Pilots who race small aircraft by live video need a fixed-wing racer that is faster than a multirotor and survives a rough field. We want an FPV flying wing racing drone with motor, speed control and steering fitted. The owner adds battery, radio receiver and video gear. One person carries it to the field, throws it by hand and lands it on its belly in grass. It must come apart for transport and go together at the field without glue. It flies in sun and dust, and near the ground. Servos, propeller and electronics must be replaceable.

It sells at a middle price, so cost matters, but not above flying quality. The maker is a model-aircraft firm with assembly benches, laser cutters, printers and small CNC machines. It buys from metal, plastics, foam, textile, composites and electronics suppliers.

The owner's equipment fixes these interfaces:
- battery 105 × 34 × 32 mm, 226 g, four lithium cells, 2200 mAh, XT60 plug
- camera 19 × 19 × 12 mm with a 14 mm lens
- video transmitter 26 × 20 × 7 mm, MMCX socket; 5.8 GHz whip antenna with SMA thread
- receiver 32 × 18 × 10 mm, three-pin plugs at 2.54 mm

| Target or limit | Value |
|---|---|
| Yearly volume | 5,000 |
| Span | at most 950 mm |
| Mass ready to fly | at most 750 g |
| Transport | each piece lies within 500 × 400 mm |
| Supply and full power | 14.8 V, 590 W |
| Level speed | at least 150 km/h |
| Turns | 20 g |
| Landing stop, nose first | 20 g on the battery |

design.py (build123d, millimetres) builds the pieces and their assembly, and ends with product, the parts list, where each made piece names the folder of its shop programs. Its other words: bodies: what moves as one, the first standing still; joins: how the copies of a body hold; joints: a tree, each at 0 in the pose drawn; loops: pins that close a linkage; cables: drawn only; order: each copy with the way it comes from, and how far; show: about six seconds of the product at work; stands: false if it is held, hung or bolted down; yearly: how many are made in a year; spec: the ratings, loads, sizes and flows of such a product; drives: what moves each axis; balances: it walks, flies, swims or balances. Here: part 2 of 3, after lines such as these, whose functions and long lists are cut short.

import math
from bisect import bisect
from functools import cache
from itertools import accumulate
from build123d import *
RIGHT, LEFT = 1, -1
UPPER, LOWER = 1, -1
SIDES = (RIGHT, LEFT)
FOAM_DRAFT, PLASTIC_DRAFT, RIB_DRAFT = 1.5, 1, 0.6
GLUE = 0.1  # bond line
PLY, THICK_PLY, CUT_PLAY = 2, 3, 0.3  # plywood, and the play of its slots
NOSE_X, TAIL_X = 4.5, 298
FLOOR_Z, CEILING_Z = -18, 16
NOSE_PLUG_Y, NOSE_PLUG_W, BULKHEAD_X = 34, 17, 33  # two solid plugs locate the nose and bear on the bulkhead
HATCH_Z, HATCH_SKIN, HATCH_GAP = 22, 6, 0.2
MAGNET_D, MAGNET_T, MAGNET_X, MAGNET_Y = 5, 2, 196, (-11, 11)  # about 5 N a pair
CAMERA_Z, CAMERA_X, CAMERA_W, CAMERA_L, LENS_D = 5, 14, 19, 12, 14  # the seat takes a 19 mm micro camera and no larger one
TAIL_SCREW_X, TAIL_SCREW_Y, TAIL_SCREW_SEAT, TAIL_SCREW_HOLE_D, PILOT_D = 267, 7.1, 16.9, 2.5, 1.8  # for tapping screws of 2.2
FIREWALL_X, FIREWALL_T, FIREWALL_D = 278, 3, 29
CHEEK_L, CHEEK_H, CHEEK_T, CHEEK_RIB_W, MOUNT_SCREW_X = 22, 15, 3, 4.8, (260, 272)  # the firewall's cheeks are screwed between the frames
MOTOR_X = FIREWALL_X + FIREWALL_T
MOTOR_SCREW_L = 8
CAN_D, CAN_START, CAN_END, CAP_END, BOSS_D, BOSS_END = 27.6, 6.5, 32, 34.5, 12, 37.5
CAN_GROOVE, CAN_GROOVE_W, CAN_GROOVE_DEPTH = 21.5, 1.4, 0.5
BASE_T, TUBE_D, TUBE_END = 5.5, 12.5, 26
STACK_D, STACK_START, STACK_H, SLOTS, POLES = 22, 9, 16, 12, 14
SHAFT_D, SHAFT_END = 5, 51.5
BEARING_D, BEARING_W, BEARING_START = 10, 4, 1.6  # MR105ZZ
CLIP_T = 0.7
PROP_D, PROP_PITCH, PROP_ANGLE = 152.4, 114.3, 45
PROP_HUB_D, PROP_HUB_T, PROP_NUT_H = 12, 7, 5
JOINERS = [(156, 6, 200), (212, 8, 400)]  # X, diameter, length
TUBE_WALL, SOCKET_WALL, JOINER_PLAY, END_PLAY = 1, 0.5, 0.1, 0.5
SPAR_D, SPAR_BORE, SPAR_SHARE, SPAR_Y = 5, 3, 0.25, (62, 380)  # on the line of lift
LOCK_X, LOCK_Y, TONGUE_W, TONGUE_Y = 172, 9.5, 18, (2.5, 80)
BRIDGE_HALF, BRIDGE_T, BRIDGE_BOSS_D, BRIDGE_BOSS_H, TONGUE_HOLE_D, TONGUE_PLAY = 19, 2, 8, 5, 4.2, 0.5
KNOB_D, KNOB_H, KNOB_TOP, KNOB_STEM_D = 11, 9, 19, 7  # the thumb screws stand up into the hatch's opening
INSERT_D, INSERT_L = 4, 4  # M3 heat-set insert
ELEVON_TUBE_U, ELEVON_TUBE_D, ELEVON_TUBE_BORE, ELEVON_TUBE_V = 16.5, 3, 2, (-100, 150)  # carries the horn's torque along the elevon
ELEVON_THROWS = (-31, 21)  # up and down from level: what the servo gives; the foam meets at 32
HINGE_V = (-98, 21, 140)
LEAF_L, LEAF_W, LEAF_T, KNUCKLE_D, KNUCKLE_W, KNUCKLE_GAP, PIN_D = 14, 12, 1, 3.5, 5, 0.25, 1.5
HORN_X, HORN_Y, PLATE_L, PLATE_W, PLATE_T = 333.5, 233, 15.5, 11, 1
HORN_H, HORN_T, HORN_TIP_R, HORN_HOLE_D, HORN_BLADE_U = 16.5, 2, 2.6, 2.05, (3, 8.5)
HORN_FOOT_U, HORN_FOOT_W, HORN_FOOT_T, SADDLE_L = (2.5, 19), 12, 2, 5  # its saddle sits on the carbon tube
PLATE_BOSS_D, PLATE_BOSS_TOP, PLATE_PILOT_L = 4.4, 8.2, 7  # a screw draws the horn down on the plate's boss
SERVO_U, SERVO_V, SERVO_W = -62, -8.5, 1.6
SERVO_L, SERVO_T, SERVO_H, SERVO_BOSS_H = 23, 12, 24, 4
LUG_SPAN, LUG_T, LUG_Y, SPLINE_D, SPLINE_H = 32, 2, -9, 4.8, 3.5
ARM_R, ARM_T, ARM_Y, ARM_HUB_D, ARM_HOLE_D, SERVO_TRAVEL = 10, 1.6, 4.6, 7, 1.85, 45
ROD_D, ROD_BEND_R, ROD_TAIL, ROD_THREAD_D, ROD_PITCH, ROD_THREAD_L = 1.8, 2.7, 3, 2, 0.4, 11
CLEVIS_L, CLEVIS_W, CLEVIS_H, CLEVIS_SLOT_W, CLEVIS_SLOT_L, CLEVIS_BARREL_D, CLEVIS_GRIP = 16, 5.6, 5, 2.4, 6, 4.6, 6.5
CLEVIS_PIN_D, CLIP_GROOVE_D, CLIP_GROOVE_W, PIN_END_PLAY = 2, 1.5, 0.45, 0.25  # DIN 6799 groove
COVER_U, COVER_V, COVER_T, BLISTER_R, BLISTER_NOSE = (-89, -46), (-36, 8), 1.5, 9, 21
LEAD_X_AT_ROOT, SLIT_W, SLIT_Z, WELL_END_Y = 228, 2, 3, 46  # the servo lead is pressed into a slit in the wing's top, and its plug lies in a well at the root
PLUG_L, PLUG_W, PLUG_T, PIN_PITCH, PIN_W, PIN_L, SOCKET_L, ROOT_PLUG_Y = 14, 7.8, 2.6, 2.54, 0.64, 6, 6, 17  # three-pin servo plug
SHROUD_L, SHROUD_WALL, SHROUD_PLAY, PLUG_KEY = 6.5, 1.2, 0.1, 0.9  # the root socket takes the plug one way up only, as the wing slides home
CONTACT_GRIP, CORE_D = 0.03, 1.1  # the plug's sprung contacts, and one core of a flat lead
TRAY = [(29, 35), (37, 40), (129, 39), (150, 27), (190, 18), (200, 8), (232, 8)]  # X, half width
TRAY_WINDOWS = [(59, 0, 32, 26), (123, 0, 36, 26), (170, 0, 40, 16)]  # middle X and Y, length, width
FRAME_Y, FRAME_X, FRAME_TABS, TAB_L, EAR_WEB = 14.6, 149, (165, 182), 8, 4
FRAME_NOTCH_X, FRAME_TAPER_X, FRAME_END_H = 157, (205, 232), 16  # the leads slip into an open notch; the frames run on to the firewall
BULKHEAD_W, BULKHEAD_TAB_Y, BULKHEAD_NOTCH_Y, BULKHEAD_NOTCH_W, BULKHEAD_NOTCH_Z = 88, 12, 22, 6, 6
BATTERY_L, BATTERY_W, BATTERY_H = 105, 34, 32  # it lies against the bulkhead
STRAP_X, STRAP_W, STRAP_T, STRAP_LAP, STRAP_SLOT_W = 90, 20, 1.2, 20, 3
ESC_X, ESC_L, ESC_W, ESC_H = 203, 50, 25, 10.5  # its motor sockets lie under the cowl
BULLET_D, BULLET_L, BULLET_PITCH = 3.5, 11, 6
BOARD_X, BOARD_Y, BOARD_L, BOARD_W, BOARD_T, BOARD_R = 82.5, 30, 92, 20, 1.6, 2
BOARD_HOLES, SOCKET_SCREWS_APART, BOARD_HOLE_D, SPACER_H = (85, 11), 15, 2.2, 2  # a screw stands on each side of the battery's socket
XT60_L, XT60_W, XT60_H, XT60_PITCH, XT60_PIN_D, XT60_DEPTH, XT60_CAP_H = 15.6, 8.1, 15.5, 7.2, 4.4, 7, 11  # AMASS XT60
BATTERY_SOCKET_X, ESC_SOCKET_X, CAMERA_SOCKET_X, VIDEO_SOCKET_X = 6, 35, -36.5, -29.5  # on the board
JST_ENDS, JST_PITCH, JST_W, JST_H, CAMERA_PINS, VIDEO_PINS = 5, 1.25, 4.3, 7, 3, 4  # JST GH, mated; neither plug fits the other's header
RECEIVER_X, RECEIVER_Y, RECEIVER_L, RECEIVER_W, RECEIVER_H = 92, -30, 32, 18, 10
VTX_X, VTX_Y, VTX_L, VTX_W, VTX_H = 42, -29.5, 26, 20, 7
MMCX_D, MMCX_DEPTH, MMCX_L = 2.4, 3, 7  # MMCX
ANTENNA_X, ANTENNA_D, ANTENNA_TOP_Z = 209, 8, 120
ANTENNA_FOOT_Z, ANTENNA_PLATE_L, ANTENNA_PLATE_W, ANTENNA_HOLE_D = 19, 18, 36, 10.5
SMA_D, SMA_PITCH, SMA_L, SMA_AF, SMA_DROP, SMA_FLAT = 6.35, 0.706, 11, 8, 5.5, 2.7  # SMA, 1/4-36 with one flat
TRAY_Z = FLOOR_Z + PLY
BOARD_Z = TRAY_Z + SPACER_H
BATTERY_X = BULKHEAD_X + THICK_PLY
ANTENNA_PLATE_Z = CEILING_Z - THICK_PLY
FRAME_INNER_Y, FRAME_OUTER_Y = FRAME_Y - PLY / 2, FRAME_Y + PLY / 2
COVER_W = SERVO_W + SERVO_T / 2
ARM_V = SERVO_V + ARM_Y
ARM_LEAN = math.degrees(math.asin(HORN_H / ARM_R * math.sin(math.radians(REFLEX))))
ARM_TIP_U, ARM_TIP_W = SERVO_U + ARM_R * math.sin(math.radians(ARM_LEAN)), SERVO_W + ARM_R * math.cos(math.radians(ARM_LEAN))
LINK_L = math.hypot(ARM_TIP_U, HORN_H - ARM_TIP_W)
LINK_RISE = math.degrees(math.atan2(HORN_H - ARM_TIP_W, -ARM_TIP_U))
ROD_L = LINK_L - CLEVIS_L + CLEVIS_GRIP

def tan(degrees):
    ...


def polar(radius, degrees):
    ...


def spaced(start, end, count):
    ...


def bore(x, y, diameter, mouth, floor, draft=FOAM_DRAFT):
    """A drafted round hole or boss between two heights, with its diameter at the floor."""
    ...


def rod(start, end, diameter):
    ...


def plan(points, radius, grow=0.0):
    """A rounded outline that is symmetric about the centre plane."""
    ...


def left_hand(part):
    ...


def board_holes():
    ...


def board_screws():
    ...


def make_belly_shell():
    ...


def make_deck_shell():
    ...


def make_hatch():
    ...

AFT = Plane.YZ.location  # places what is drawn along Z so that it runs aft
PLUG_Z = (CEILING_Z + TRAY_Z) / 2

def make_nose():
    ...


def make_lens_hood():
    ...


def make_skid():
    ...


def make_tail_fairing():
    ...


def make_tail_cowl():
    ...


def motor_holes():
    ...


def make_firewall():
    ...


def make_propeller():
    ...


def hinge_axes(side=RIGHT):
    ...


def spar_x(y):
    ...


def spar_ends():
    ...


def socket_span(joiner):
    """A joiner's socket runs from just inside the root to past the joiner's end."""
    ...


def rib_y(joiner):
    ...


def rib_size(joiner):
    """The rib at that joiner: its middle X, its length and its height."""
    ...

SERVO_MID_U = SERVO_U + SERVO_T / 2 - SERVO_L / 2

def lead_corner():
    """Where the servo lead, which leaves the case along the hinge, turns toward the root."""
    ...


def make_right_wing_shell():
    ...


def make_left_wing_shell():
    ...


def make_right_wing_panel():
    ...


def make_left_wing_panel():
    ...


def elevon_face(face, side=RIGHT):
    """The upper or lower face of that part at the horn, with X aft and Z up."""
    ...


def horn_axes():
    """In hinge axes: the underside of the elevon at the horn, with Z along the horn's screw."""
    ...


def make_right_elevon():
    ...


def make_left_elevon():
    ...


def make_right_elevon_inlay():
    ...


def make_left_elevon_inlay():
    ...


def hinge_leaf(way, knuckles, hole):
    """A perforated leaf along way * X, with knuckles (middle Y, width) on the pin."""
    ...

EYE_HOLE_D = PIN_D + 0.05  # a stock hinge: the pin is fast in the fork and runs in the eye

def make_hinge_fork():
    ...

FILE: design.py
def make_hinge_eye():
    return hinge_leaf(1, [(0, KNUCKLE_W)], EYE_HOLE_D)


def foot_point(u, above=0.0):
    """U and W of a point on the underside of the horn's foot, or above it."""
    under = (horn_axes() * Pos(0, 0, PLATE_BOSS_TOP + above)).position
    return u, under.Z + (u - under.X) * tan(-horn_axes().orientation.Y)


def horn_blank():
    """As moulded; the holes for pin and screw are drilled afterwards."""
    (front, back), saddle = HORN_FOOT_U, HORN_FOOT_U[1] - SADDLE_L
    with BuildPart() as horn:
        with BuildSketch(Plane.XZ):
            Polygon(foot_point(front), foot_point(saddle), (saddle, 0.5), (back, 0.5), foot_point(back, HORN_FOOT_T), foot_point(front, HORN_FOOT_T), align=None)
            with Locations((ELEVON_TUBE_U, 0)):
                Circle((ELEVON_TUBE_D + GLUE) / 2, mode=Mode.SUBTRACT)
        extrude(amount=HORN_FOOT_W / 2, both=True, taper=RIB_DRAFT)
        with BuildSketch(Plane.XZ):
            tangents = [(x, HORN_H + z) for x, z in (polar(HORN_TIP_R, 30), polar(HORN_TIP_R, 205))]
            Polygon(*(foot_point(u, HORN_FOOT_T - 0.3) for u in HORN_BLADE_U), *tangents, align=None)
            with Locations((0, HORN_H)):
                Circle(HORN_TIP_R)
        extrude(amount=HORN_T / 2, both=True)
    return horn.part


def horn_screw_seat():
    return horn_axes() * Pos(0, 0, PLATE_BOSS_TOP + HORN_FOOT_T)


def make_horn():
    with BuildPart() as horn:
        add(horn_blank())
        with Locations(Plane((0, HORN_T / 2, HORN_H), z_dir=(0, 1, 0))):
            Hole(HORN_HOLE_D / 2)
        with Locations(horn_screw_seat()):
            Hole(TAIL_SCREW_HOLE_D / 2, HORN_FOOT_T + 1)
    return horn.part


def make_horn_plate():
    with BuildPart() as plate:
        with BuildSketch():
            RectangleRounded(PLATE_L, PLATE_W, 1)
        extrude(amount=PLATE_T)
        add(bore(0, 0, PLATE_BOSS_D, PLATE_T, PLATE_BOSS_TOP, RIB_DRAFT))
        with Locations((0, 0, PLATE_BOSS_TOP)):
            Hole(PILOT_D / 2, PLATE_PILOT_L)
    return plate.part


def make_clevis():
    """A stock nylon clevis, whose pin has no play in it."""
    body = CLEVIS_SLOT_L + 2
    with BuildPart() as clevis:
        with BuildSketch(Plane.XZ):
            Circle(CLEVIS_H / 2)
            Rectangle(body, CLEVIS_H, align=(Align.MAX, Align.CENTER))
        extrude(amount=CLEVIS_W / 2, both=True)
        with BuildSketch(Plane.YZ.offset(-body)):
            Circle(CLEVIS_BARREL_D / 2)
        extrude(amount=body - CLEVIS_L)
        with BuildSketch():
            RectangleRounded(2 * CLEVIS_SLOT_L, CLEVIS_SLOT_W, 0.4)
        extrude(amount=CLEVIS_H, both=True, mode=Mode.SUBTRACT)
        with Locations(Plane.ZY.offset(CLEVIS_L)):
            Hole(ROD_THREAD_D / 2, CLEVIS_L - CLEVIS_SLOT_L + 1)
        with Locations(Plane.XZ.offset(CLEVIS_W / 2)):
            Hole(CLEVIS_PIN_D / 2)
    return clevis.part


def make_pushrod():
    """Steel wire with a Z-bend for the servo arm and a rolled thread for the clevis."""
    with BuildPart() as pushrod:
        with BuildLine() as path:
            FilletPolyline((-ROD_BEND_R - ROD_TAIL, 2 * ARM_V), (0, 2 * ARM_V), (0, 0), (ROD_L, 0), radius=ROD_BEND_R)
        with BuildSketch(Plane.YZ.offset(ROD_L)):
            Circle(ROD_D / 2)
        sweep(path=path.line)
        with BuildSketch(Plane.YZ.offset(ROD_L)):
            Circle(ROD_THREAD_D / 2)
        extrude(amount=-ROD_THREAD_L)
    return pushrod.part


def blister(radius, end):
    """A streamlined half body over the servo arm, from its nose to U = end."""
    start, nose = SERVO_U - 2, BLISTER_NOSE + radius - BLISTER_R
    with BuildPart() as body:
        with BuildSketch():
            with Locations((start, 0)):
                Ellipse(nose, radius)
            with Locations((start, 0)):
                Rectangle(40, 2 * radius, align=(Align.MIN, Align.CENTER))
            split(bisect_by=Plane.XZ)
        revolve(axis=Axis.X)
        split(bisect_by=Plane((end, 0, 0), z_dir=(-1, 0, -tan(PLASTIC_DRAFT))))
    return Pos(0, ARM_V, -0.5) * body.part


def cover_room():
    return blister(BLISTER_R, COVER_U[1] + 3)


def make_right_servo_cover():
    with BuildPart() as cover:
        add(blister(BLISTER_R + COVER_T, COVER_U[1] - 0.3))
        split(bisect_by=Plane.XY)
        with BuildSketch():
            with Locations((sum(COVER_U) / 2, sum(COVER_V) / 2)):
                RectangleRounded(COVER_U[1] - COVER_U[0], COVER_V[1] - COVER_V[0], 3)
        extrude(amount=COVER_T)
        add(cover_room(), mode=Mode.SUBTRACT)
    return cover.part


def make_left_servo_cover():
    return left_hand(make_right_servo_cover())


# Cradle and wing lock


def strap_slots():
    return [(STRAP_X, side * (BATTERY_W + STRAP_SLOT_W) / 2) for side in SIDES]


def make_tray():
    with BuildPart() as tray:
        with BuildSketch():
            add(plan(TRAY, 3))
            for x, y, length, width in TRAY_WINDOWS:
                with Locations((x, y)):
                    RectangleRounded(length, width, 4, mode=Mode.SUBTRACT)
            with Locations(strap_slots()):
                RectangleRounded(STRAP_W + 2, STRAP_SLOT_W, 0.8, mode=Mode.SUBTRACT)
            with Locations([(BULKHEAD_X + THICK_PLY / 2, side * BULKHEAD_TAB_Y) for side in SIDES]):
                Rectangle(THICK_PLY + CUT_PLAY, TAB_L + CUT_PLAY, mode=Mode.SUBTRACT)
            with Locations([(x, side * FRAME_Y) for x in FRAME_TABS for side in SIDES]):
                Rectangle(TAB_L + CUT_PLAY, PLY + CUT_PLAY, mode=Mode.SUBTRACT)
            with Locations(board_screws()):
                Circle((BOARD_HOLE_D + CUT_PLAY) / 2, mode=Mode.SUBTRACT)
        extrude(amount=PLY)
    return tray.part


def make_frame():
    """Stands on the tray and runs aft to the firewall. It carries both joiners, the lock bridge, the antenna plate and a root socket. Drawn flat: its Y is the aircraft's Z."""
    (deep, slim), dip, ear, end = FRAME_TAPER_X, (TONGUE_W + CUT_PLAY) / 2, JOINERS[0][1] / 2 + EAR_WEB, FRAME_END_H / 2
    post, shroud = ANTENNA_PLATE_L / 2 + 3, 2 * (SHROUD_WALL + SHROUD_PLAY + GLUE)
    rounded = [(deep, TRAY_Z), (slim, -end), (slim, end), (ANTENNA_X + post, ANTENNA_PLATE_Z), (ANTENNA_X - post, ANTENNA_PLATE_Z), (LOCK_X + 2 * dip, BRIDGE_T),
               (JOINERS[0][0] + ear - 2, ear), (FRAME_X, ear), (FRAME_X, -ear), (FRAME_NOTCH_X, -ear)]
    with BuildPart() as frame:
        with BuildSketch() as outline:
            Polygon((FRAME_NOTCH_X, TRAY_Z), *rounded[:2], (FIREWALL_X, -end), (FIREWALL_X, end), *rounded[2:6], (LOCK_X + dip, BRIDGE_T),
                    (LOCK_X + dip, -BRIDGE_T), (LOCK_X - dip, -BRIDGE_T), (LOCK_X - dip, BRIDGE_T), *rounded[6:], align=None)
            fillet([outline.vertices().sort_by_distance(corner)[0] for corner in rounded], 3)
            with Locations([(x, TRAY_Z - PLY / 2) for x in FRAME_TABS]):
                Rectangle(TAB_L, PLY)
            with Locations((ANTENNA_X, ANTENNA_PLATE_Z + THICK_PLY / 2)):
                Rectangle(TAB_L, THICK_PLY)
            with Locations((LEAD_X_AT_ROOT, PLUG_T / 2)):
                Rectangle(PLUG_W + shroud, PLUG_T + shroud, mode=Mode.SUBTRACT)
            with Locations([(x, 0) for x in MOUNT_SCREW_X]):
                Circle(TAIL_SCREW_HOLE_D / 2, mode=Mode.SUBTRACT)
            for x, diameter, _ in JOINERS:
                with Locations((x, 0)):
                    Circle(diameter / 2 + GLUE, mode=Mode.SUBTRACT)
        extrude(amount=PLY)
    return frame.part


def make_bulkhead():
    """Stops the battery short of the camera, and holds the nose by two magnets. The video leads lie in its notches. Drawn flat: its X and Y are the aircraft's Y and Z."""
    with BuildPart() as bulkhead:
        with BuildSketch():
            with Locations((0, PLUG_Z)):
                RectangleRounded(BULKHEAD_W, CEILING_Z - TRAY_Z, 5)
            with Locations([(side * BULKHEAD_TAB_Y, TRAY_Z - PLY / 2) for side in SIDES]):
                Rectangle(TAB_L, PLY)
            with Locations([(side * BULKHEAD_NOTCH_Y, CEILING_Z) for side in SIDES]):
                RectangleRounded(BULKHEAD_NOTCH_W, 2 * (CEILING_Z - BULKHEAD_NOTCH_Z), 2, mode=Mode.SUBTRACT)
            with Locations([(side * NOSE_PLUG_Y, PLUG_Z) for side in SIDES]):
                Circle(MAGNET_D / 2 + GLUE, mode=Mode.SUBTRACT)
        extrude(amount=THICK_PLY)
    return bulkhead.part


def wing_rib(joiner):
    """Threaded on a socket and on the spar, which crosses it aslant. Its origin is the socket's axis."""
    (x, diameter, _), (middle, length, height) = joiner, rib_size(joiner)
    slant = spar_x(1) - spar_x(0)
    with BuildPart() as rib:
        with BuildSketch():
            with Locations((middle - x, 0)):
                RectangleRounded(length, height, 3)
            Circle(diameter / 2 + SOCKET_WALL + GLUE, mode=Mode.SUBTRACT)
            with Locations((spar_x(rib_y(joiner)) - x, 0)):
                SlotOverall(SPAR_D * math.hypot(1, slant) + PLY * slant + 2 * GLUE, SPAR_D + 2 * GLUE, mode=Mode.SUBTRACT)
        extrude(amount=PLY)
    return rib.part


def make_inner_rib():
    return wing_rib(JOINERS[0])


def make_outer_rib():
    return wing_rib(JOINERS[1])


def make_wing_tongue():
    """Glued into the wing root. Its origin is the thumb screw's hole."""
    inner, outer = (y - LOCK_Y for y in TONGUE_Y)
    with BuildPart() as tongue:
        with BuildSketch() as outline:
            with Locations((0, (inner + outer) / 2)):
                Rectangle(TONGUE_W, outer - inner)
            fillet(outline.vertices().group_by(Axis.Y)[0], 5)
            Circle(TONGUE_HOLE_D / 2, mode=Mode.SUBTRACT)
            with Locations([(0, outer - 10 - 16 * k) for k in range(2)]):
                Circle(3.5, mode=Mode.SUBTRACT)
        extrude(amount=PLY)
    return tongue.part


def make_antenna_plate():
    """Keyed on to both frames. The flat in its hole keeps the SMA socket from turning."""
    with BuildPart() as plate:
        with BuildSketch():
            RectangleRounded(ANTENNA_PLATE_L, ANTENNA_PLATE_W, 2)
            Circle((SMA_D + CUT_PLAY) / 2, mode=Mode.SUBTRACT)
            with Locations((SMA_FLAT + CUT_PLAY / 2, 0)):
                Rectangle(2, SMA_D, align=(Align.MIN, Align.CENTER))
            with Locations([(0, side * FRAME_Y) for side in SIDES]):
                Rectangle(TAB_L + CUT_PLAY, PLY + CUT_PLAY, mode=Mode.SUBTRACT)
        extrude(amount=THICK_PLY)
    return plate.part


def make_lock_bridge():
    """Lies across the frames with its face on Z = 0, and ties the two wing tongues together."""
    with BuildPart() as bridge:
        with BuildSketch():
            RectangleRounded(TONGUE_W, 2 * BRIDGE_HALF, 4)
        extrude(amount=-BRIDGE_T)
        for side in SIDES:
            add(bore(0, side * LOCK_Y, BRIDGE_BOSS_D, -1, -BRIDGE_BOSS_H, PLASTIC_DRAFT))
        with Locations([(0, side * LOCK_Y) for side in SIDES]):
            Hole(INSERT_D / 2 - 0.02)
    return bridge.part


# Bought: motor, servo, carbon


def make_motor_stator():
    with BuildPart() as stator:
        Cylinder(CAN_D / 2, BASE_T, align=(Align.CENTER, Align.CENTER, Align.MIN))
        chamfer(stator.edges().sort_by(Axis.Z)[0], 0.8)
        Cylinder(TUBE_D / 2, TUBE_END, align=(Align.CENTER, Align.CENTER, Align.MIN))
        with BuildSketch(Plane.XY.offset(STACK_START)):
            Circle(STACK_D / 2)
            Circle(STACK_D / 2 - 0.8, mode=Mode.SUBTRACT)
            with PolarLocations(STACK_D / 2, SLOTS, 180 / SLOTS):
                Rectangle(3, 1.2, mode=Mode.SUBTRACT)
            with PolarLocations((STACK_D + TUBE_D) / 4 - 0.3, SLOTS):
                Rectangle((STACK_D - TUBE_D) / 2, 1.6)
        extrude(amount=STACK_H)
        Hole(BEARING_D / 2 - 1)
        for start, end in ((0, BEARING_START + BEARING_W), (TUBE_END - BEARING_W, TUBE_END)):
            add(rod((0, 0, start), (0, 0, end), BEARING_D), mode=Mode.SUBTRACT)
        add([rod((x, y, 0), (x, y, BASE_T), 3) for x, y in motor_holes()], mode=Mode.SUBTRACT)
    return stator.part


def make_motor_winding():
    """The twelve coils and the ring of their links."""
    inner, outer = TUBE_D / 2 + 0.5, STACK_D / 2 - 1.1
    with BuildPart() as coil:
        with BuildSketch(Plane.YZ.offset(inner)):
            with Locations((0, STACK_START + STACK_H / 2)):
                RectangleRounded(3.4, STACK_H + 3.6, 1.5)
                Rectangle(1.6, STACK_H, mode=Mode.SUBTRACT)
        extrude(amount=outer - inner)
    with BuildPart() as winding:
        with BuildSketch(Plane.XY.offset(STACK_START - 2.2)):
            Circle(outer - 0.5)
            Circle(inner + 0.5, mode=Mode.SUBTRACT)
        extrude(amount=1.2)
        with PolarLocations(0, SLOTS):
            add(coil.part)
    return winding.part


def make_motor_bearing():
    with BuildPart() as bearing:
        with BuildSketch():
            Circle(BEARING_D / 2)
            Circle(SHAFT_D / 2 + 0.02, mode=Mode.SUBTRACT)
        extrude(amount=BEARING_W)
        for z in (0, BEARING_W):
            with BuildSketch(Plane.XY.offset(z)):
                Circle(BEARING_D / 2 - 0.7)
                Circle(SHAFT_D / 2 + 0.7, mode=Mode.SUBTRACT)
            extrude(amount=0.2, both=True, mode=Mode.SUBTRACT)
    return bearing.part


def make_motor_rotor():
    """Bell with its magnets, the shaft with its M5 end, and the shaft's clip."""
    can, shaft, inside, roof = CAN_D / 2, SHAFT_D / 2, CAN_D / 2 - 1, TUBE_END + 3
    clip = BEARING_START - 0.05
    with BuildPart() as rotor:
        with BuildSketch(Plane.XZ):
            Polygon((0, 0.2), (shaft, 0.2), (shaft, clip - CLIP_T), (shaft + 1.5, clip - CLIP_T), (shaft + 1.5, clip), (shaft, clip), (shaft, TUBE_END + 0.05), (shaft + 0.7, TUBE_END + 0.05),
                    (shaft + 2, roof), (inside, roof), (inside, CAN_START), (can, CAN_START), (can, CAN_END - 0.6), (can - 0.6, CAN_END), (BOSS_D / 2, CAP_END), (BOSS_D / 2, BOSS_END),
                    (shaft, BOSS_END), (shaft, SHAFT_END - 0.5), (shaft - 0.5, SHAFT_END), (0, SHAFT_END), align=None)
            with Locations((can, CAN_GROOVE)):
                Rectangle(2 * CAN_GROOVE_DEPTH, CAN_GROOVE_W, mode=Mode.SUBTRACT)
        revolve(axis=Axis.Z)
        with BuildSketch(Plane.XY.offset(STACK_START)):
            with PolarLocations(STACK_D / 2 + 1.1, POLES):
                Rectangle(1.6, 4)
        extrude(amount=STACK_H)
        with BuildSketch(Plane.XY.offset(roof - 1)):
            with PolarLocations((can + BOSS_D / 2) / 2 - 0.3, 6):
                Circle(2.2)
        extrude(amount=8, mode=Mode.SUBTRACT)
    return rotor.part


def make_propeller_nut():
    with BuildPart() as nut:
        with BuildSketch():
            Circle(PROP_HUB_D / 2 - 0.3)
        extrude(amount=1)
        with BuildSketch():
            RegularPolygon(4, 6, major_radius=False)
        extrude(amount=PROP_NUT_H - 1.2)
        with BuildSketch():
            Circle(3.8)
        extrude(amount=PROP_NUT_H)
        fillet(nut.faces().sort_by(Axis.Z)[-1].edges(), 0.7)
        Hole(SHAFT_D / 2)
    return nut.part


def make_servo_case():
    middle = SERVO_MID_U - SERVO_U
    with BuildPart() as case:
        with BuildSketch(Plane.XZ.offset(SERVO_BOSS_H)):
            with Locations((middle, 0)):
                RectangleRounded(SERVO_L, SERVO_T, 0.8)
        extrude(amount=SERVO_H - SERVO_BOSS_H)
        with BuildSketch(Plane.XZ.offset(-LUG_Y)):
            with Locations((middle, 0)):
                RectangleRounded(LUG_SPAN, SERVO_T, 1.5)
                with GridLocations(LUG_SPAN - 4, 1, 2, 1):
                    Circle(1, mode=Mode.SUBTRACT)
        extrude(amount=LUG_T / 2, both=True)
        with BuildSketch(Plane.XZ):
            Circle(SERVO_T / 2 - 0.3)
            with Locations((middle - 1, 0)):
                Circle(2.8)
        extrude(amount=SERVO_BOSS_H)
        add(rod((0, 0, 0), (0, -SERVO_BOSS_H, 0), SPLINE_D + 0.1), mode=Mode.SUBTRACT)
    return case.part


def make_servo_output():
    with BuildPart() as output:
        with BuildSketch(Plane.XZ.offset(SERVO_BOSS_H - 0.05)):
            Circle(SPLINE_D / 2)
        extrude(amount=0.05 - SERVO_BOSS_H - SPLINE_H)
        add(rod((0, SPLINE_H, 0), (0, SPLINE_H - 5, 0), 2), mode=Mode.SUBTRACT)
    return output.part


def make_servo_arm():
    top = ARM_Y + ARM_T / 2
    with BuildPart() as arm:
        with BuildSketch(Plane.XZ.offset(-top)):
            Polygon((-ARM_HUB_D / 2, 0), (ARM_HUB_D / 2, 0), (2.2, ARM_R), (-2.2, ARM_R), align=None)
            with Locations((0, ARM_R)):
                Circle(2.2)
                Circle(ARM_HOLE_D / 2, mode=Mode.SUBTRACT)
            with Locations((0, ARM_R - 3.5)):
                Circle(ARM_HOLE_D / 2, mode=Mode.SUBTRACT)
        extrude(amount=ARM_T)
        with BuildSketch(Plane.XZ.offset(-top)):
            Circle(ARM_HUB_D / 2)
        extrude(amount=top - 0.5)
        add([rod((0, 0, 0), (0, SPLINE_H, 0), SPLINE_D - 0.03), rod((0, 0, 0), (0, top, 0), 2.2)], mode=Mode.SUBTRACT)
    return arm.part


def carbon_tube(outside, inside, length):
    with BuildPart() as tube:
        with BuildSketch():
            Circle(outside / 2)
            Circle(inside / 2, mode=Mode.SUBTRACT)
        extrude(amount=length)
        chamfer(tube.edges().filter_by(GeomType.CIRCLE), min(0.3, (outside - inside) / 6))
    return tube.part


def joiner_tube(joiner):
    _, diameter, length = joiner
    return carbon_tube(diameter - JOINER_PLAY, diameter - 2 * TUBE_WALL, length)


def socket_tube(joiner):
    start, end = socket_span(joiner)
    return carbon_tube(joiner[1] + 2 * SOCKET_WALL, joiner[1], end - start)


def make_front_joiner():
    return joiner_tube(JOINERS[0])


def make_main_joiner():
    return joiner_tube(JOINERS[1])


def make_front_socket():
    return socket_tube(JOINERS[0])


def make_main_socket():
    return socket_tube(JOINERS[1])


def make_spar():
    start, end = spar_ends()
    return carbon_tube(SPAR_D, SPAR_BORE, round((end - start).length))


def make_elevon_tube():
    return carbon_tube(ELEVON_TUBE_D, ELEVON_TUBE_BORE, ELEVON_TUBE_V[1] - ELEVON_TUBE_V[0])


# Electrics


def make_power_board():
    with BuildPart() as board:
        with BuildSketch():
            RectangleRounded(BOARD_L, BOARD_W, BOARD_R)
            with Locations(board_holes()):
                Circle(BOARD_HOLE_D / 2, mode=Mode.SUBTRACT)
            with Locations([(x, side * XT60_PITCH / 2) for x in (BATTERY_SOCKET_X, ESC_SOCKET_X) for side in SIDES]):
                Circle(XT60_PIN_D / 2 + 0.05, mode=Mode.SUBTRACT)
        extrude(amount=BOARD_T)
    return board.part


def keyed(shrink=0.0):
    """The XT60 outline, with its two cut corners at the minus pole."""
    with BuildSketch() as outline:
        Rectangle(XT60_W - 2 * shrink, XT60_L - 2 * shrink)
        chamfer(outline.vertices().group_by(Axis.Y)[0], 2.4 - 0.6 * shrink)
    return outline.sketch


def xt60(male, height):
    """One half of the pair. Its shoulder lies on Z = 0, and its body reaches down by height."""
    poles = [(0, side * XT60_PITCH / 2) for side in SIDES]
    with BuildPart() as half:
        with BuildSketch():
            add(keyed())
        extrude(amount=-height)
        with BuildSketch():
            add(keyed(0.8))
            with Locations(poles):
                Circle(BULLET_D / 2, mode=Mode.SUBTRACT)
        extrude(amount=-XT60_DEPTH if male else XT60_DEPTH, mode=Mode.SUBTRACT if male else Mode.ADD)
    return half.part


def xt60_socket(male):
    height = XT60_H if male else XT60_H - XT60_DEPTH
    with BuildPart() as socket:
        add(Pos(0, 0, height) * xt60(male, height))
        add([rod((0, side * XT60_PITCH / 2, 0), (0, side * XT60_PITCH / 2, -BOARD_T - 1.5), XT60_PIN_D) for side in SIDES])
    return socket.part


def xt60_plug(male):
    """With the cap from which its leads leave. Its origin is that of the socket it mates with."""
    shoulder = XT60_H - XT60_DEPTH if male else XT60_H
    with BuildPart() as plug:
        add(Pos(0, 0, shoulder) * Rot(0, 180, 0) * xt60(male, XT60_H + XT60_CAP_H - shoulder))
        fillet(plug.faces().sort_by(Axis.Z)[-1].edges(), 1)
    return plug.part


def make_battery_socket():
    return xt60_socket(True)


def make_battery_plug():
    return xt60_plug(False)


def make_controller_socket():
    return xt60_socket(False)


def make_controller_plug():
    return xt60_plug(True)


def jst_connector(pins):
    length = JST_ENDS + (pins - 1) * JST_PITCH
    with BuildPart() as connector:
        with BuildSketch():
            Rectangle(JST_W, length)
        extrude(amount=JST_H - 2.8)
        with BuildSketch():
            Rectangle(JST_W - 1.2, length - 2.4)
        extrude(amount=JST_H)
    return connector.part


def make_camera_connector():
    return jst_connector(CAMERA_PINS)


def make_video_connector():
    return jst_connector(VIDEO_PINS)


def cased(length, width, height, radius):
    """A rounded case that starts at X = 0 and stands on Z = 0."""
    with BuildPart() as case:
        Box(length, width, height, align=(Align.MIN, Align.CENTER, Align.MIN))
        fillet(case.edges(), radius)
    return case.part


def make_battery():
    return cased(BATTERY_L, BATTERY_W, BATTERY_H, 2.5)


def webbing(width, height):
    """A U of webbing, so wide and high inside, that is open toward +Z."""
    with BuildPart() as band:
        with BuildSketch(Plane.YZ):
            with Locations((0, height)):
                RectangleRounded(width + 2 * STRAP_T, 2 * (height + STRAP_T), 0.5 + STRAP_T)
                RectangleRounded(width, 2 * height, 0.5, mode=Mode.SUBTRACT)
                Rectangle(2 * width, 4 * height, align=(Align.CENTER, Align.MIN), mode=Mode.SUBTRACT)
        extrude(amount=STRAP_W / 2, both=True)
    return band.part


def make_strap():
    """The loop strip: it passes under the tray, and its ends stand up beside the battery."""
    return webbing(BATTERY_W, PLY + BATTERY_H - 3)


def make_strap_closure():
    """The hook strip: it is drawn over the battery and pressed on to both ends."""
    return webbing(BATTERY_W + 2 * STRAP_T, STRAP_LAP + 3)


def bullet_places():
    return [(k * BULLET_PITCH, ESC_H / 2 + 0.5) for k in (-1, 0, 1)]


def make_speed_controller():
    with BuildPart() as controller:
        add(cased(ESC_L, ESC_W, ESC_H, 2))
        with BuildSketch(Plane.XY.offset(ESC_H)):
            with Locations((ESC_L / 2 + 4, 0)):
                with GridLocations(1, 3, 1, 6):
                    Rectangle(ESC_L - 20, 1.5)
        extrude(amount=-1.2, mode=Mode.SUBTRACT)
        add([rod((ESC_L, y, z), (ESC_L - 7, y, z), BULLET_D) for y, z in bullet_places()], mode=Mode.SUBTRACT)
    return controller.part


def make_phase_plug():
    with BuildPart() as plug:
        with BuildSketch(Plane.XZ):
            Polygon((0, -6.5), (BULLET_D / 2 - 0.5, -6.5), (BULLET_D / 2 + 0.01, -6), (BULLET_D / 2 + 0.01, 0), (2.5, 0), (2.5, BULLET_L - 4), (1.6, BULLET_L - 2), (0, BULLET_L - 2), align=None)
        revolve(axis=Axis.Z)
    return plug.part

def servo_pins(length, width=PIN_W):
    """Three square pins along X, side by side in Y."""
    with BuildPart() as pins:
        with BuildSketch(Plane.YZ):
            with GridLocations(PIN_PITCH, 1, 3, 1):
                Rectangle(width, width)
        extrude(amount=length)
    return pins.part


def make_servo_plug():
    with BuildPart() as plug:
        Box(PLUG_L, PLUG_W, PLUG_T, align=(Align.MIN, Align.CENTER, Align.CENTER))
        chamfer(plug.edges().filter_by(Axis.X).group_by(Axis.Z)[-1], PLUG_KEY)
        add(servo_pins(PIN_L + 0.5, PIN_W - CONTACT_GRIP), mode=Mode.SUBTRACT)
    return plug.part


def make_root_socket():
    """Its pins stand inside a shroud, which has the plug's two cut corners and a lead-in."""
    width, height = PLUG_W + 2 * SHROUD_PLAY, PLUG_T + 2 * SHROUD_PLAY
    with BuildPart() as socket:
        with BuildSketch(Plane.YZ.offset(-SOCKET_L)):
            Rectangle(width + 2 * SHROUD_WALL, height + 2 * SHROUD_WALL)
        extrude(amount=SOCKET_L + SHROUD_L)
        with BuildSketch(Plane.YZ) as mouth:
            Rectangle(width, height)
            chamfer(mouth.vertices().group_by(Axis.Y)[-1], PLUG_KEY)
        extrude(amount=SHROUD_L, mode=Mode.SUBTRACT)
        chamfer(socket.faces().sort_by(Axis.X)[-1].inner_wires()[0].edges(), 0.6)
        add(servo_pins(PIN_L - 0.5))
    return socket.part


def receiver_ports():
    """For the throttle and the two elevons; a fourth is spare."""
    return [Pos(RECEIVER_L, (k - 1.5) * (PLUG_T + 0.4), RECEIVER_H / 2) * Rot(90, 0, 0) for k in range(4)]


def make_receiver():
    with BuildPart() as receiver:
        add(cased(RECEIVER_L, RECEIVER_W, RECEIVER_H, 1))
        add([port * servo_pins(PIN_L) for port in receiver_ports()])
    return receiver.part


def make_video_transmitter():
    with BuildPart() as transmitter:
        add(cased(VTX_L, VTX_W, VTX_H, 0.8))
        with BuildSketch(Plane.XY.offset(VTX_H)):
            with Locations((VTX_L / 2, 0)):
                with GridLocations(1, 3, 1, 5):
                    Rectangle(VTX_L - 6, 1.5)
        extrude(amount=-1.5, mode=Mode.SUBTRACT)
        add(rod((VTX_L, 0, VTX_H / 2), (VTX_L - MMCX_DEPTH - 0.5, 0, VTX_H / 2), MMCX_D), mode=Mode.SUBTRACT)
    return transmitter.part


def make_antenna_plug():
    """On the end of the SMA socket's coaxial cable."""
    with BuildPart() as plug:
        with BuildSketch(Plane.XZ):
            nose = MMCX_D / 2 + 0.01
            Polygon((0, -MMCX_DEPTH), (nose - 0.3, -MMCX_DEPTH), (nose, 0.3 - MMCX_DEPTH), (nose, 0), (1.8, 0), (1.8, MMCX_L - 3), (1.3, MMCX_L), (0, MMCX_L), align=None)
        revolve(axis=Axis.Z)
    return plug.part


def make_camera():
    """Along Z, with the front of its case on Z = 0."""
    reach = CAMERA_X - NOSE_X + 1
    with BuildPart() as camera:
        with BuildSketch():
            RectangleRounded(CAMERA_W, CAMERA_W, 2)
        extrude(amount=CAMERA_L)
        with BuildSketch():
            Circle(LENS_D / 2)
        extrude(amount=-reach)
        with Locations((0, 0, -reach)):
            Cone(LENS_D / 2 - 0.5, LENS_D / 2 - 2.5, 2, mode=Mode.SUBTRACT)
        with Locations((0, 0, 7.2 - reach)):
            Sphere(7, arc_size2=-45)
    return camera.part


def make_antenna_socket():
    """Its thread rises from Z = 0; the cable leaves forward."""
    with BuildPart() as socket:
        with BuildSketch():
            RegularPolygon(SMA_AF / 2, 6, major_radius=False)
        extrude(amount=-2)
        Cylinder(SMA_D / 2, SMA_L, align=(Align.CENTER, Align.CENTER, Align.MIN))
        with Locations((SMA_FLAT, 0, 0)):
            Box(2, SMA_D, SMA_L, align=(Align.MIN, Align.CENTER, Align.MIN), mode=Mode.SUBTRACT)
        Box(6, 6, SMA_DROP + 2.5, align=(Align.CENTER, Align.CENTER, Align.MAX))
        add(rod((0, 0, -SMA_DROP), (-7, 0, -SMA_DROP), 3.5))
    return socket.part


ANTENNA_THREAD_L = ANTENNA_PLATE_Z + SMA_L - ANTENNA_FOOT_Z


def make_antenna():
    radius, length = ANTENNA_D / 2, ANTENNA_TOP_Z - ANTENNA_FOOT_Z
    with BuildPart() as antenna:
        with BuildSketch(Plane.XZ) as profile:
            Polygon((SMA_D / 2, 0), (radius + 0.8, 0), (radius + 0.8, 22), (radius + 0.3, 24), (radius, length), (0, length), (0, ANTENNA_THREAD_L), (SMA_D / 2, ANTENNA_THREAD_L), align=None)
            fillet(profile.vertices().sort_by_distance((radius, length))[0], radius - 0.5)
        revolve(axis=Axis.Z)
    return antenna.part


# Standard parts


def screw(diameter, length, head_d, head_h, crown, recess):
    """Its head bears on Z = 0. The recess is a hexagon socket of that size, or a cross if it is 0."""
    with BuildPart() as part:
        with BuildSketch(Plane.XZ):
            Polygon((0, -length), (diameter * 0.38, -length), (diameter / 2, diameter * 0.12 - length), (diameter / 2, 0), (head_d / 2, 0), (head_d / 2, head_h * 0.3), (crown / 2, head_h), (0, head_h), align=None)
        revolve(axis=Axis.Z)
        with BuildSketch(Plane.XY.offset(head_h)):
            if recess:
                RegularPolygon(recess / 2, 6, major_radius=False)
            else:
                Rectangle(diameter, diameter / 4)
                Rectangle(diameter / 4, diameter)
        extrude(amount=-0.6 * head_h, mode=Mode.SUBTRACT)
    return part.part


def make_motor_screw():
    with BuildPart() as flanged:
        add(screw(3, MOTOR_SCREW_L, 5.2, 1.65, 2.6, 2))
        with BuildSketch():
            Circle(6.9 / 2)
        extrude(amount=0.6)
    return flanged.part


def make_tapping_screw():
    return screw(2.2, 6.5, 4.2, 1.8, 2.8, 0)


def make_board_screw():
    return screw(2, 8, 4, 1.6, 2.4, 0)


def make_arm_screw():
    return screw(2, 6, 4, 1.6, 2.4, 0)


def make_thumb_screw():
    with BuildPart() as thumb:
        with BuildSketch(Plane.XY.offset(KNOB_TOP)):
            Circle(KNOB_D / 2)
            with PolarLocations(KNOB_D / 2 + 0.2, 20):
                Circle(0.6, mode=Mode.SUBTRACT)
        extrude(amount=-KNOB_H)
        Cylinder(KNOB_STEM_D / 2, KNOB_TOP, align=(Align.CENTER, Align.CENTER, Align.MIN))
        Cylinder(1.5, 6, align=(Align.CENTER, Align.CENTER, Align.MAX))
        chamfer(thumb.faces().sort_by(Axis.Z)[0].edges(), 0.35)
        with BuildSketch(thumb.faces().sort_by(Axis.Z)[-1]):
            RegularPolygon(1, 6, major_radius=False)
        extrude(amount=-2, mode=Mode.SUBTRACT)
    return thumb.part


def hex_nut(diameter, flats, height):
    with BuildPart() as nut:
        with BuildSketch():
            RegularPolygon(flats / 2, 6, major_radius=False)
            Circle(diameter / 2, mode=Mode.SUBTRACT)
        extrude(amount=height)
    return nut.part


def make_board_nut():
    return hex_nut(2, 4, 1.6)


def make_clevis_nut():
    return hex_nut(ROD_THREAD_D, 4, 1.6)


def make_antenna_nut():
    return hex_nut(SMA_D, SMA_AF, 2)


def sleeve(outside, inside, length):
    with BuildPart() as part:
        with BuildSketch():
            Circle(outside / 2)
            if inside:
                Circle(inside / 2, mode=Mode.SUBTRACT)
        extrude(amount=length)
    return part.part


def make_spacer():
    return sleeve(4, BOARD_HOLE_D, SPACER_H)


def make_insert():
    return sleeve(INSERT_D, 3, -INSERT_L)


def make_magnet():
    return sleeve(MAGNET_D, 0, MAGNET_T)


def make_hinge_pin():
    return sleeve(PIN_D, 0, LEAF_W)


CLIP_Z = CLEVIS_W + PIN_END_PLAY


def make_clevis_pin():
    """Its head bears on Z = 0."""
    with BuildPart() as pin:
        with BuildSketch(Plane.XZ):
            shank, end = CLEVIS_PIN_D / 2, CLIP_Z + CLIP_GROOVE_W + 1
            Polygon((0, -0.8), (1.75, -0.8), (1.75, 0), (shank, 0), (shank, end - 0.3), (shank - 0.3, end), (0, end), align=None)
            with Locations((CLIP_GROOVE_D / 2, CLIP_Z)):
                Rectangle(1, CLIP_GROOVE_W, align=Align.MIN, mode=Mode.SUBTRACT)
        revolve(axis=Axis.Z)
    return pin.part


def make_clevis_clip():
    with BuildPart() as clip:
        with BuildSketch():
            Circle(2)
            Circle(CLIP_GROOVE_D / 2, mode=Mode.SUBTRACT)
            Rectangle(2, 1.28, align=(Align.MIN, Align.CENTER), mode=Mode.SUBTRACT)
        extrude(amount=0.4)
    return clip.part



POSE = Plane((0, 0, ANTENNA_TOP_Z), x_dir=(0, -1, 0), z_dir=(0, 0, -1)).location
ACROSS = Rot(-90, 0, 0)  # turns Z onto Y
FLIP = Rot(180, 0, 0)
MOTOR = POSE * Pos(MOTOR_X, 0, 0) * AFT
ROTOR = MOTOR * Rot(0, 0, PROP_ANGLE)
BOARD = POSE * Pos(BOARD_X, BOARD_Y, BOARD_Z)
RECEIVER = POSE * Pos(RECEIVER_X, RECEIVER_Y, TRAY_Z)
VTX = POSE * Pos(VTX_X, VTX_Y, TRAY_Z)


def on_wing(side, u, v, w):
    return POSE * hinge_axes(side) * Pos(u, side * v, w)


def outboard(side):
    """Turns Y toward that side's tip."""
    return Pos() if side == RIGHT else FLIP


def servo_place(side):
    return on_wing(side, SERVO_U, SERVO_V, SERVO_W)


def link_place(side):
    return on_wing(side, ARM_TIP_U, 0, ARM_TIP_W) * Rot(0, -LINK_RISE, 0)


def pin_place(side):
    return on_wing(side, 0, -CLEVIS_W / 2, HORN_H) * outboard(side) * ACROSS * Rot(0, 0, 180)


def spar_place(side):
    start, end = (Vector(p.X, side * p.Y) for p in spar_ends())
    return POSE * Plane(start, z_dir=end - start).location


def rib_place(joiner, side):
    return POSE * Pos(joiner[0], side * rib_y(joiner) + PLY / 2, 0) * Rot(90, 0, 0)


def root_place(side):
    return POSE * Pos(LEAD_X_AT_ROOT, side * ROOT_PLUG_Y, PLUG_T / 2) * Rot(0, 0, side * 90)


def on_board(x):
    return BOARD * Pos(x, 0, BOARD_T)


if __name__ == "__main__":
    hinges = [on_wing(side, 0, v, 0) for side in SIDES for v in HINGE_V]
    fork, eye, hinge_pin, plug, magnet, tapping = make_hinge_fork(), make_hinge_eye(), make_hinge_pin(), make_servo_plug(), make_magnet(), make_tapping_screw()
    assembly = Compound(children=[
        POSE * make_belly_shell(),  # Belly shell-1
        POSE * make_deck_shell(),  # Deck shell-1
        POSE * make_nose(),  # Nose-1
        POSE * make_hatch(),  # Hatch-1
        POSE * make_skid(),  # Skid-1
        POSE * Pos(0, 0, CAMERA_Z) * AFT * make_lens_hood(),  # Lens hood-1
        POSE * make_tail_fairing(),  # Tail fairing-1
        POSE * make_tail_cowl(),  # Tail cowl-1
        *[POSE * Pos(TAIL_SCREW_X, side * TAIL_SCREW_Y, TAIL_SCREW_SEAT) * tapping for side in SIDES],  # Tail screw
        *[POSE * Pos(MAGNET_X, y, z) * magnet for z in (HATCH_Z - MAGNET_T, HATCH_Z) for y in MAGNET_Y],  # Magnet
        *[POSE * Pos(x, side * NOSE_PLUG_Y, PLUG_Z) * AFT * magnet for x in (BULKHEAD_X, BULKHEAD_X - MAGNET_T) for side in SIDES],  # Magnet
        POSE * Pos(0, 0, FLOOR_Z) * make_tray(),  # Tray-1
        *[POSE * Pos(0, side * FRAME_Y + PLY / 2, 0) * Rot(90, 0, 0) * make_frame() for side in SIDES],  # Frame
        POSE * Pos(BULKHEAD_X, 0, 0) * AFT * make_bulkhead(),  # Bulkhead-1
        POSE * Pos(LOCK_X, 0, 0) * make_lock_bridge(),  # Lock bridge-1
        *[POSE * Pos(LOCK_X, side * LOCK_Y, 0) * make_insert() for side in SIDES],  # Insert
        *[POSE * Pos(LOCK_X, side * LOCK_Y, PLY) * make_thumb_screw() for side in SIDES],  # Thumb screw
        POSE * Pos(JOINERS[0][0], -JOINERS[0][2] / 2, 0) * ACROSS * make_front_joiner(),  # Front joiner-1
        POSE * Pos(JOINERS[1][0], -JOINERS[1][2] / 2, 0) * ACROSS * make_main_joiner(),  # Main joiner-1
        MOTOR * Pos(0, 0, -FIREWALL_T) * make_firewall(),  # Firewall-1
        *[POSE * Pos(x, side * FRAME_OUTER_Y, 0) * outboard(side) * ACROSS * tapping for side in SIDES for x in MOUNT_SCREW_X],  # Mount screw
        *[MOTOR * Pos(x, y, -FIREWALL_T) * FLIP * make_motor_screw() for x, y in motor_holes()],  # Motor screw
        MOTOR * make_motor_stator(),  # Motor stator-1
        MOTOR * make_motor_winding(),  # Motor winding-1
        *[MOTOR * Pos(0, 0, z) * make_motor_bearing() for z in (BEARING_START, TUBE_END - BEARING_W)],  # Motor bearing
        ROTOR * make_motor_rotor(),  # Motor rotor-1
        ROTOR * Pos(0, 0, BOSS_END) * make_propeller(),  # Propeller-1
        ROTOR * Pos(0, 0, BOSS_END + PROP_HUB_T) * make_propeller_nut(),  # Propeller nut-1
        POSE * make_right_wing_shell(),  # Right wing shell-1
        POSE * make_left_wing_shell(),  # Left wing shell-1
        POSE * make_right_wing_panel(),  # Right wing panel-1
        POSE * make_left_wing_panel(),  # Left wing panel-1
        *[spar_place(side) * make_spar() for side in SIDES],  # Spar
        *[POSE * Pos(JOINERS[0][0], side * socket_span(JOINERS[0])[0], 0) * outboard(side) * ACROSS * make_front_socket() for side in SIDES],  # Front socket
        *[POSE * Pos(JOINERS[1][0], side * socket_span(JOINERS[1])[0], 0) * outboard(side) * ACROSS * make_main_socket() for side in SIDES],  # Main socket
        *[rib_place(JOINERS[0], side) * make_inner_rib() for side in SIDES],  # Inner rib
        *[rib_place(JOINERS[1], side) * make_outer_rib() for side in SIDES],  # Outer rib
        *[POSE * Pos(LOCK_X, side * LOCK_Y, 0) * Rot(0, 0, 90 - side * 90) * make_wing_tongue() for side in SIDES],  # Wing tongue
        POSE * make_right_elevon(),  # Right elevon-1
        POSE * make_left_elevon(),  # Left elevon-1
        POSE * make_right_elevon_inlay(),  # Right elevon inlay-1
        POSE * make_left_elevon_inlay(),  # Left elevon inlay-1
        *[on_wing(side, ELEVON_TUBE_U, ELEVON_TUBE_V[0], 0) * outboard(side) * ACROSS * make_elevon_tube() for side in SIDES],  # Elevon tube
        *[place * fork for place in hinges],  # Hinge fork
        *[place * eye for place in hinges],  # Hinge eye
        *[place * Pos(0, -LEAF_W / 2, 0) * ACROSS * hinge_pin for place in hinges],  # Hinge pin
        *[on_wing(side, 0, 0, 0) * make_horn() for side in SIDES],  # Horn
        *[POSE * elevon_face(LOWER, side).location * make_horn_plate() for side in SIDES],  # Horn plate
        *[on_wing(side, 0, 0, 0) * horn_screw_seat() * tapping for side in SIDES],  # Horn screw
        *[servo_place(side) * outboard(side) * make_servo_case() for side in SIDES],  # Servo case
        *[servo_place(side) * outboard(side) * make_servo_output() for side in SIDES],  # Servo output
        *[servo_place(side) * Rot(0, ARM_LEAN, 0) * Rot(0, 0, 90 - side * 90) * make_servo_arm() for side in SIDES],  # Servo arm
        *[servo_place(side) * outboard(side) * Pos(0, ARM_Y + ARM_T / 2, 0) * ACROSS * make_arm_screw() for side in SIDES],  # Arm screw
        *[link_place(side) * outboard(side) * make_pushrod() for side in SIDES],  # Pushrod
        *[link_place(side) * Pos(LINK_L, 0, 0) * make_clevis() for side in SIDES],  # Clevis
        *[link_place(side) * Pos(LINK_L - CLEVIS_L, 0, 0) * Rot(0, -90, 0) * make_clevis_nut() for side in SIDES],  # Clevis nut
        *[pin_place(side) * make_clevis_pin() for side in SIDES],  # Clevis pin
        *[pin_place(side) * Pos(0, 0, CLIP_Z) * make_clevis_clip() for side in SIDES],  # Clevis clip
        on_wing(RIGHT, 0, 0, COVER_W) * make_right_servo_cover(),  # Right servo cover-1
        on_wing(LEFT, 0, 0, COVER_W) * make_left_servo_cover(),  # Left servo cover-1
        *[root_place(side) * make_root_socket() for side in SIDES],  # Root socket
        *[root_place(side) * plug for side in SIDES],  # Servo plug
        RECEIVER * make_receiver(),  # Receiver-1
        *[RECEIVER * port * plug for port in receiver_ports()[:3]],  # Servo plug
        POSE * Pos(BATTERY_X, 0, TRAY_Z) * make_battery(),  # Battery-1
        POSE * Pos(STRAP_X, 0, FLOOR_Z) * make_strap(),  # Strap-1
        POSE * Pos(STRAP_X, 0, TRAY_Z + BATTERY_H) * FLIP * make_strap_closure(),  # Strap closure-1
        BOARD * make_power_board(),  # Power board-1
        *[POSE * Pos(x, y, BOARD_Z + BOARD_T) * make_board_screw() for x, y in board_screws()],  # Board screw
        *[POSE * Pos(x, y, TRAY_Z) * make_spacer() for x, y in board_screws()],  # Spacer
        *[POSE * Pos(x, y, FLOOR_Z) * FLIP * make_board_nut() for x, y in board_screws()],  # Board nut
        on_board(BATTERY_SOCKET_X) * make_battery_socket(),  # Battery socket-1
        on_board(BATTERY_SOCKET_X) * make_battery_plug(),  # Battery plug-1
        on_board(ESC_SOCKET_X) * make_controller_socket(),  # Controller socket-1
        on_board(ESC_SOCKET_X) * make_controller_plug(),  # Controller plug-1
        on_board(CAMERA_SOCKET_X) * make_camera_connector(),  # Camera connector-1
        on_board(VIDEO_SOCKET_X) * make_video_connector(),  # Video connector-1
        POSE * Pos(ESC_X, 0, TRAY_Z) * make_speed_controller(),  # Speed controller-1
        *[POSE * Pos(ESC_X + ESC_L, y, TRAY_Z + z) * AFT * make_phase_plug() for y, z in bullet_places()],  # Phase plug
        POSE * Pos(CAMERA_X, 0, CAMERA_Z) * AFT * make_camera(),  # Camera-1
        VTX * make_video_transmitter(),  # Video transmitter-1
        VTX * Pos(VTX_L, 0, VTX_H / 2) * AFT * make_antenna_plug(),  # Antenna plug-1
        POSE * Pos(ANTENNA_X, 0, ANTENNA_PLATE_Z) * make_antenna_plate(),  # Antenna plate-1
        POSE * Pos(ANTENNA_X, 0, ANTENNA_PLATE_Z) * make_antenna_socket(),  # Antenna socket-1
        POSE * Pos(ANTENNA_X, 0, CEILING_Z) * make_antenna_nut(),  # Antenna nut-1
        POSE * Pos(ANTENNA_X, 0, ANTENNA_FOOT_Z) * make_antenna(),  # Antenna-1
    ])


# The product


def at(x, y, z, place=POSE):
    return list((place * Pos(x, y, z)).position)


def way(x, y, z, place=POSE):
    return list((Vector(at(x, y, z, place)) - place.position).normalized())


def copies(name, *numbers):
    return [f"{name}-{number}" for number in numbers]


def made(name, material, finish, **more):
    return {name: {"folder": name.lower().replace(" ", "_"), "material": material, "finish": finish, **more}}


def bought(name, what, finish, material, grams, **more):
    return {name: {"bought": what, "finish": finish, "material": material, "grams": grams, **more}}


def thread(male, diameter, pitch, start, end):
    return {"male": male, "d": diameter, "pitch": pitch, "from": list(start), "to": list(end)}


def cable(diameter, finish, *points, place=POSE):
    """A lead through points (X, Y, Z), each with its direction if three more numbers follow."""
    return {"d": diameter, "finish": finish, "through": [["airframe", at(*p[:3], place), *([way(*p[3:], place)] if p[3:] else [])] for p in points]}


def flat_lead(colours, *points):
    """Cores side by side. Each point is a place, a direction, and the way in which the cores lie beside each other."""
    shifts = spaced(-(len(colours) - 1) / 2, (len(colours) - 1) / 2, len(colours))
    return [cable(CORE_D, f"{colour} rubber", *((*(Vector(place) + Vector(across).normalized() * shift * (CORE_D + 0.1)), *heading) for place, heading, across in points))
            for colour, shift in zip(colours, shifts)]


UP, DOWN, FORE, BACK = way(0, 0, 1), way(0, 0, -1), way(-1, 0, 0), way(1, 0, 0)


def put(pieces, source=None, travel=60, **more):
    return {"put": [pieces] if isinstance(pieces, str) else pieces, **({"from": source, "travel": travel} if source else {}), **more}


SERVO_RATED, SERVO_PEAK = 0.06, 0.17  # N m, lasting and at stall


def servo_angle(stick):
    """The servo's joint for a stick between -1 (elevon up) and 1."""
    return round(stick * SERVO_TRAVEL - ARM_LEAN, 1)


def wing_listing(side):
    """Bodies, joins, joints, loop, drive and steps of assembly of one wing."""
    hand, n = ("Right", 1) if side == RIGHT else ("Left", 2)
    own, three, axes = hand.lower(), range(3 * n - 2, 3 * n + 1), on_wing(side, 0, 0, 0)
    shell, panel, elevon, inlay, cover = (f"{hand} {name}-1" for name in ("wing shell", "wing panel", "elevon", "elevon inlay", "servo cover"))
    case, output, arm, arm_screw, pushrod, nut, clevis, pin, clip, horn, plate, horn_screw, tube = (
        f"{name}-{n}" for name in ("Servo case", "Servo output", "Servo arm", "Arm screw", "Pushrod", "Clevis nut", "Clevis", "Clevis pin", "Clevis clip", "Horn", "Horn plate", "Horn screw", "Elevon tube"))
    forks, eyes, pins = (copies(name, *three) for name in ("Hinge fork", "Hinge eye", "Hinge pin"))
    spar, front_socket, main_socket, inner_rib, outer_rib, tongue, plug = (f"{name}-{n}" for name in ("Spar", "Front socket", "Main socket", "Inner rib", "Outer rib", "Wing tongue", "Servo plug"))
    inner = [spar, front_socket, main_socket, inner_rib, outer_rib]
    axis, out = way(0, 1, 0, axes), way(0, side, 0, axes)
    return {
        "bodies": {f"{own} elevon": [elevon, inlay, tube, horn, plate, horn_screw, *eyes], f"{own} arm": [output, arm, arm_screw], f"{own} pushrod": [pushrod, nut, clevis, pin, clip]},
        "joins": [
            *([piece, shell, "glue"] for piece in (panel, *inner, tongue, *forks)),
            *([piece, panel, "glue"] for piece in (*inner, *forks)),
            [spar, inner_rib, "glue"], [spar, outer_rib, "glue"], [front_socket, inner_rib, "glue"], [main_socket, outer_rib, "glue"],
            *([piece, elevon, "glue"] for piece in (inlay, tube, horn, *eyes)),
            *([piece, inlay, "glue"] for piece in (plate, tube, *eyes)),
            [horn, tube, "glue"],
            [plug, panel, "glue"], [plug, shell, "glue"],  # hot-melt fills the well while a dummy socket on a jig holds the plug
            [case, shell, "glue"], [case, panel, "glue"],  # hot-melt, which lets go for repair; the lugs take the rod's force
            [cover, shell, "glue"],  # double-sided tape that peels off
            [arm, output, "press"],  # on a spline of 21 teeth, under the arm's screw
        ],
        "joints": [
            {"name": f"{own} servo", "type": "hinge", "on": "airframe", "moves": f"{own} arm", "at": at(0, ARM_Y * side, 0, servo_place(side)), "axis": axis, "range": [servo_angle(-1), servo_angle(1)]},
            {"name": f"{own} link", "type": "hinge", "on": f"{own} arm", "moves": f"{own} pushrod", "at": at(0, ARM_V * side, 0, link_place(side)), "axis": axis},
            {"name": f"{own} elevon", "type": "hinge", "on": "airframe", "moves": f"{own} elevon", "at": at(0, side * HINGE_V[1], 0, axes), "axis": axis, "range": list(ELEVON_THROWS)},
        ],
        "loops": [{"between": [f"{own} pushrod", f"{own} elevon"], "at": at(0, 0, HORN_H, axes), "axis": axis}],
        "drives": [{"joint": f"{own} servo", "by": [case, output], "rated": SERVO_RATED, "peak": SERVO_PEAK, "speed": 600, "brake": False}],
        "order": [
            *({"group": f"{own} hinge {k}", "steps": [put([forks[k], eyes[k], pins[k]])]} for k in range(3)),
            {"group": f"{own} elevon", "steps": [
                put(elevon), put(tube, DOWN, 15), *(put(f"@{own} hinge {k}", DOWN, 15) for k in range(3)), put(inlay, DOWN, 15), put(horn, UP, 20),
                put(plate, way(0, 0, -1, axes * horn_axes()), 15), put(horn_screw, way(0, 0, 1, axes * horn_axes()), 20)]},
            {"group": f"{own} spar", "steps": [
                put(spar), put(inner_rib, way(0, 0, -1, spar_place(side)), 50), put(outer_rib, way(0, 0, 1, spar_place(side)), 230), put([front_socket, main_socket], way(0, -side, 0), 20)]},
            {"group": f"{own} link", "steps": [put(pushrod), put(arm, along=pushrod), *(put(piece, way(1, 0, 0, link_place(side)), 15) for piece in (nut, clevis))]},
            {"group": f"{own} servo", "steps": [put([case, output]), put(f"@{own} link", out, 15), put(arm_screw, out, 15)]},
            {"group": f"{own} wing", "steps": [
                put(shell), put(f"@{own} spar", DOWN, 25), put(tongue, DOWN, 25), put(f"@{own} elevon", DOWN, 40), put(panel, DOWN, 25), put(f"@{own} servo", UP, 30), put(plug, UP, 15),
                put(pin, way(0, -side, 0, axes), 10), put(clip, way(1, 0, 0, axes), 8), put(cover, UP, 25)]},
        ],
    }


WINGS = [wing_listing(side) for side in SIDES]


def of_wings(key):
    return [item for wing in WINGS for item in wing[key]]


ALONG, SIDEWAYS, UPRIGHT = (1, 0, 0), (0, 1, 0), (0, 0, 1)
SERVO_CORES = ("brown", "red", "orange")  # minus, 5 V, signal


def plug_end(channel):
    return (Pos(RECEIVER_X, RECEIVER_Y, TRAY_Z) * receiver_ports()[channel] * Pos(PLUG_L, 0, 0)).position


NOTCH_X, NOTCH_Z = (FRAME_X + FRAME_NOTCH_X) / 2 - 1, TRAY_Z + 4.5


def from_receiver(channel):
    """A lead's way from that port through the left frame's notch and under the lock bridge."""
    return [(plug_end(channel), ALONG, UPRIGHT), ((NOTCH_X + 2 - 1.8 * channel, -FRAME_Y, NOTCH_Z), (0.6, 1, 0), UPRIGHT), ((LOCK_X, 2 * channel - 9, NOTCH_Z), ALONG, UPRIGHT)]


def servo_leads(side):
    """From the receiver over the main joiner to the root socket, and from the root plug along the wing's slit to the servo."""
    z, on_edge, out = PLUG_T / 2, SLIT_Z + 1.8, (0, side, 0)
    pins = (-side, 0, 0)  # from minus to signal, which lie the same way to the key in every servo plug
    start, corner = lead_corner()
    heading = (start - corner).normalized()
    return [
        *flat_lead(SERVO_CORES, *from_receiver(1 if side == RIGHT else 0), ((ESC_X - 8, side * 5 - 3, -2), (1, 0.3 + side * 0.3, 1), (-0.7, 0, 0.7)),
                   ((JOINERS[1][0], side * 7, 7), ALONG, (0, 1, 0.7)), ((LEAD_X_AT_ROOT - 5, side * 5, 4), (1, 0, -0.4), (-0.2 * side, 1, 0.5)),
                   ((LEAD_X_AT_ROOT, side * (ROOT_PLUG_Y - SOCKET_L), z), out, pins)),
        *flat_lead(SERVO_CORES, ((LEAD_X_AT_ROOT, side * (ROOT_PLUG_Y + PLUG_L), z), out, pins),
                   *(((LEAD_X_AT_ROOT, side * y, on_edge), out, UPRIGHT) for y in (WELL_END_Y - 1, corner.Y - 2)),
                   *(((p.X, side * p.Y, on_edge), (heading.X, side * heading.Y, 0), UPRIGHT) for p in (corner + 2 * heading, start))),
    ]


WHITE_FOAM, WHITE, BLACK = "#ececec plastic", "#f0f0f0 plastic", "#222222 plastic"
MOTOR_UNIT = "brushless outrunner motor 2216, 2000 rpm/V, 14.8 V 40 A, 5 mm shaft with left-hand M5 thread, knurled propeller seat"
HINGE_UNIT = "pinned nylon hinge 12 x 28, pin 1.5"
SERVO_UNIT = "digital servo 9 g, case and output shaft sealed against dust, 4.8 to 6 V, 0.17 N m"
FOAM_PIECES = ("Belly shell", "Deck shell", "Nose", "Hatch", *(f"{hand} {name}" for name in ("wing shell", "wing panel", "elevon", "elevon inlay") for hand in ("Right", "Left")))
PIECES = [
    *(made(name, "foam", WHITE_FOAM) for name in FOAM_PIECES),
    made("Skid", "ABS", BLACK),
    made("Lens hood", "ASA", "#d2d2d2 plastic"),
    made("Tail fairing", "ASA", WHITE),
    made("Tail cowl", "ASA", BLACK),
    made("Firewall", "PA6-GF30", BLACK),
    made("Lock bridge", "PA6-GF30", BLACK),
    made("Propeller", "PA6-GF30", BLACK),
    *(made(name, "PA6", WHITE) for name in ("Horn", "Horn plate")),
    made("Pushrod", "stainless steel 304", "stainless steel", threads=[thread(True, ROD_THREAD_D, ROD_PITCH, (ROD_L, 0, 0), (ROD_L - ROD_THREAD_L, 0, 0))]),
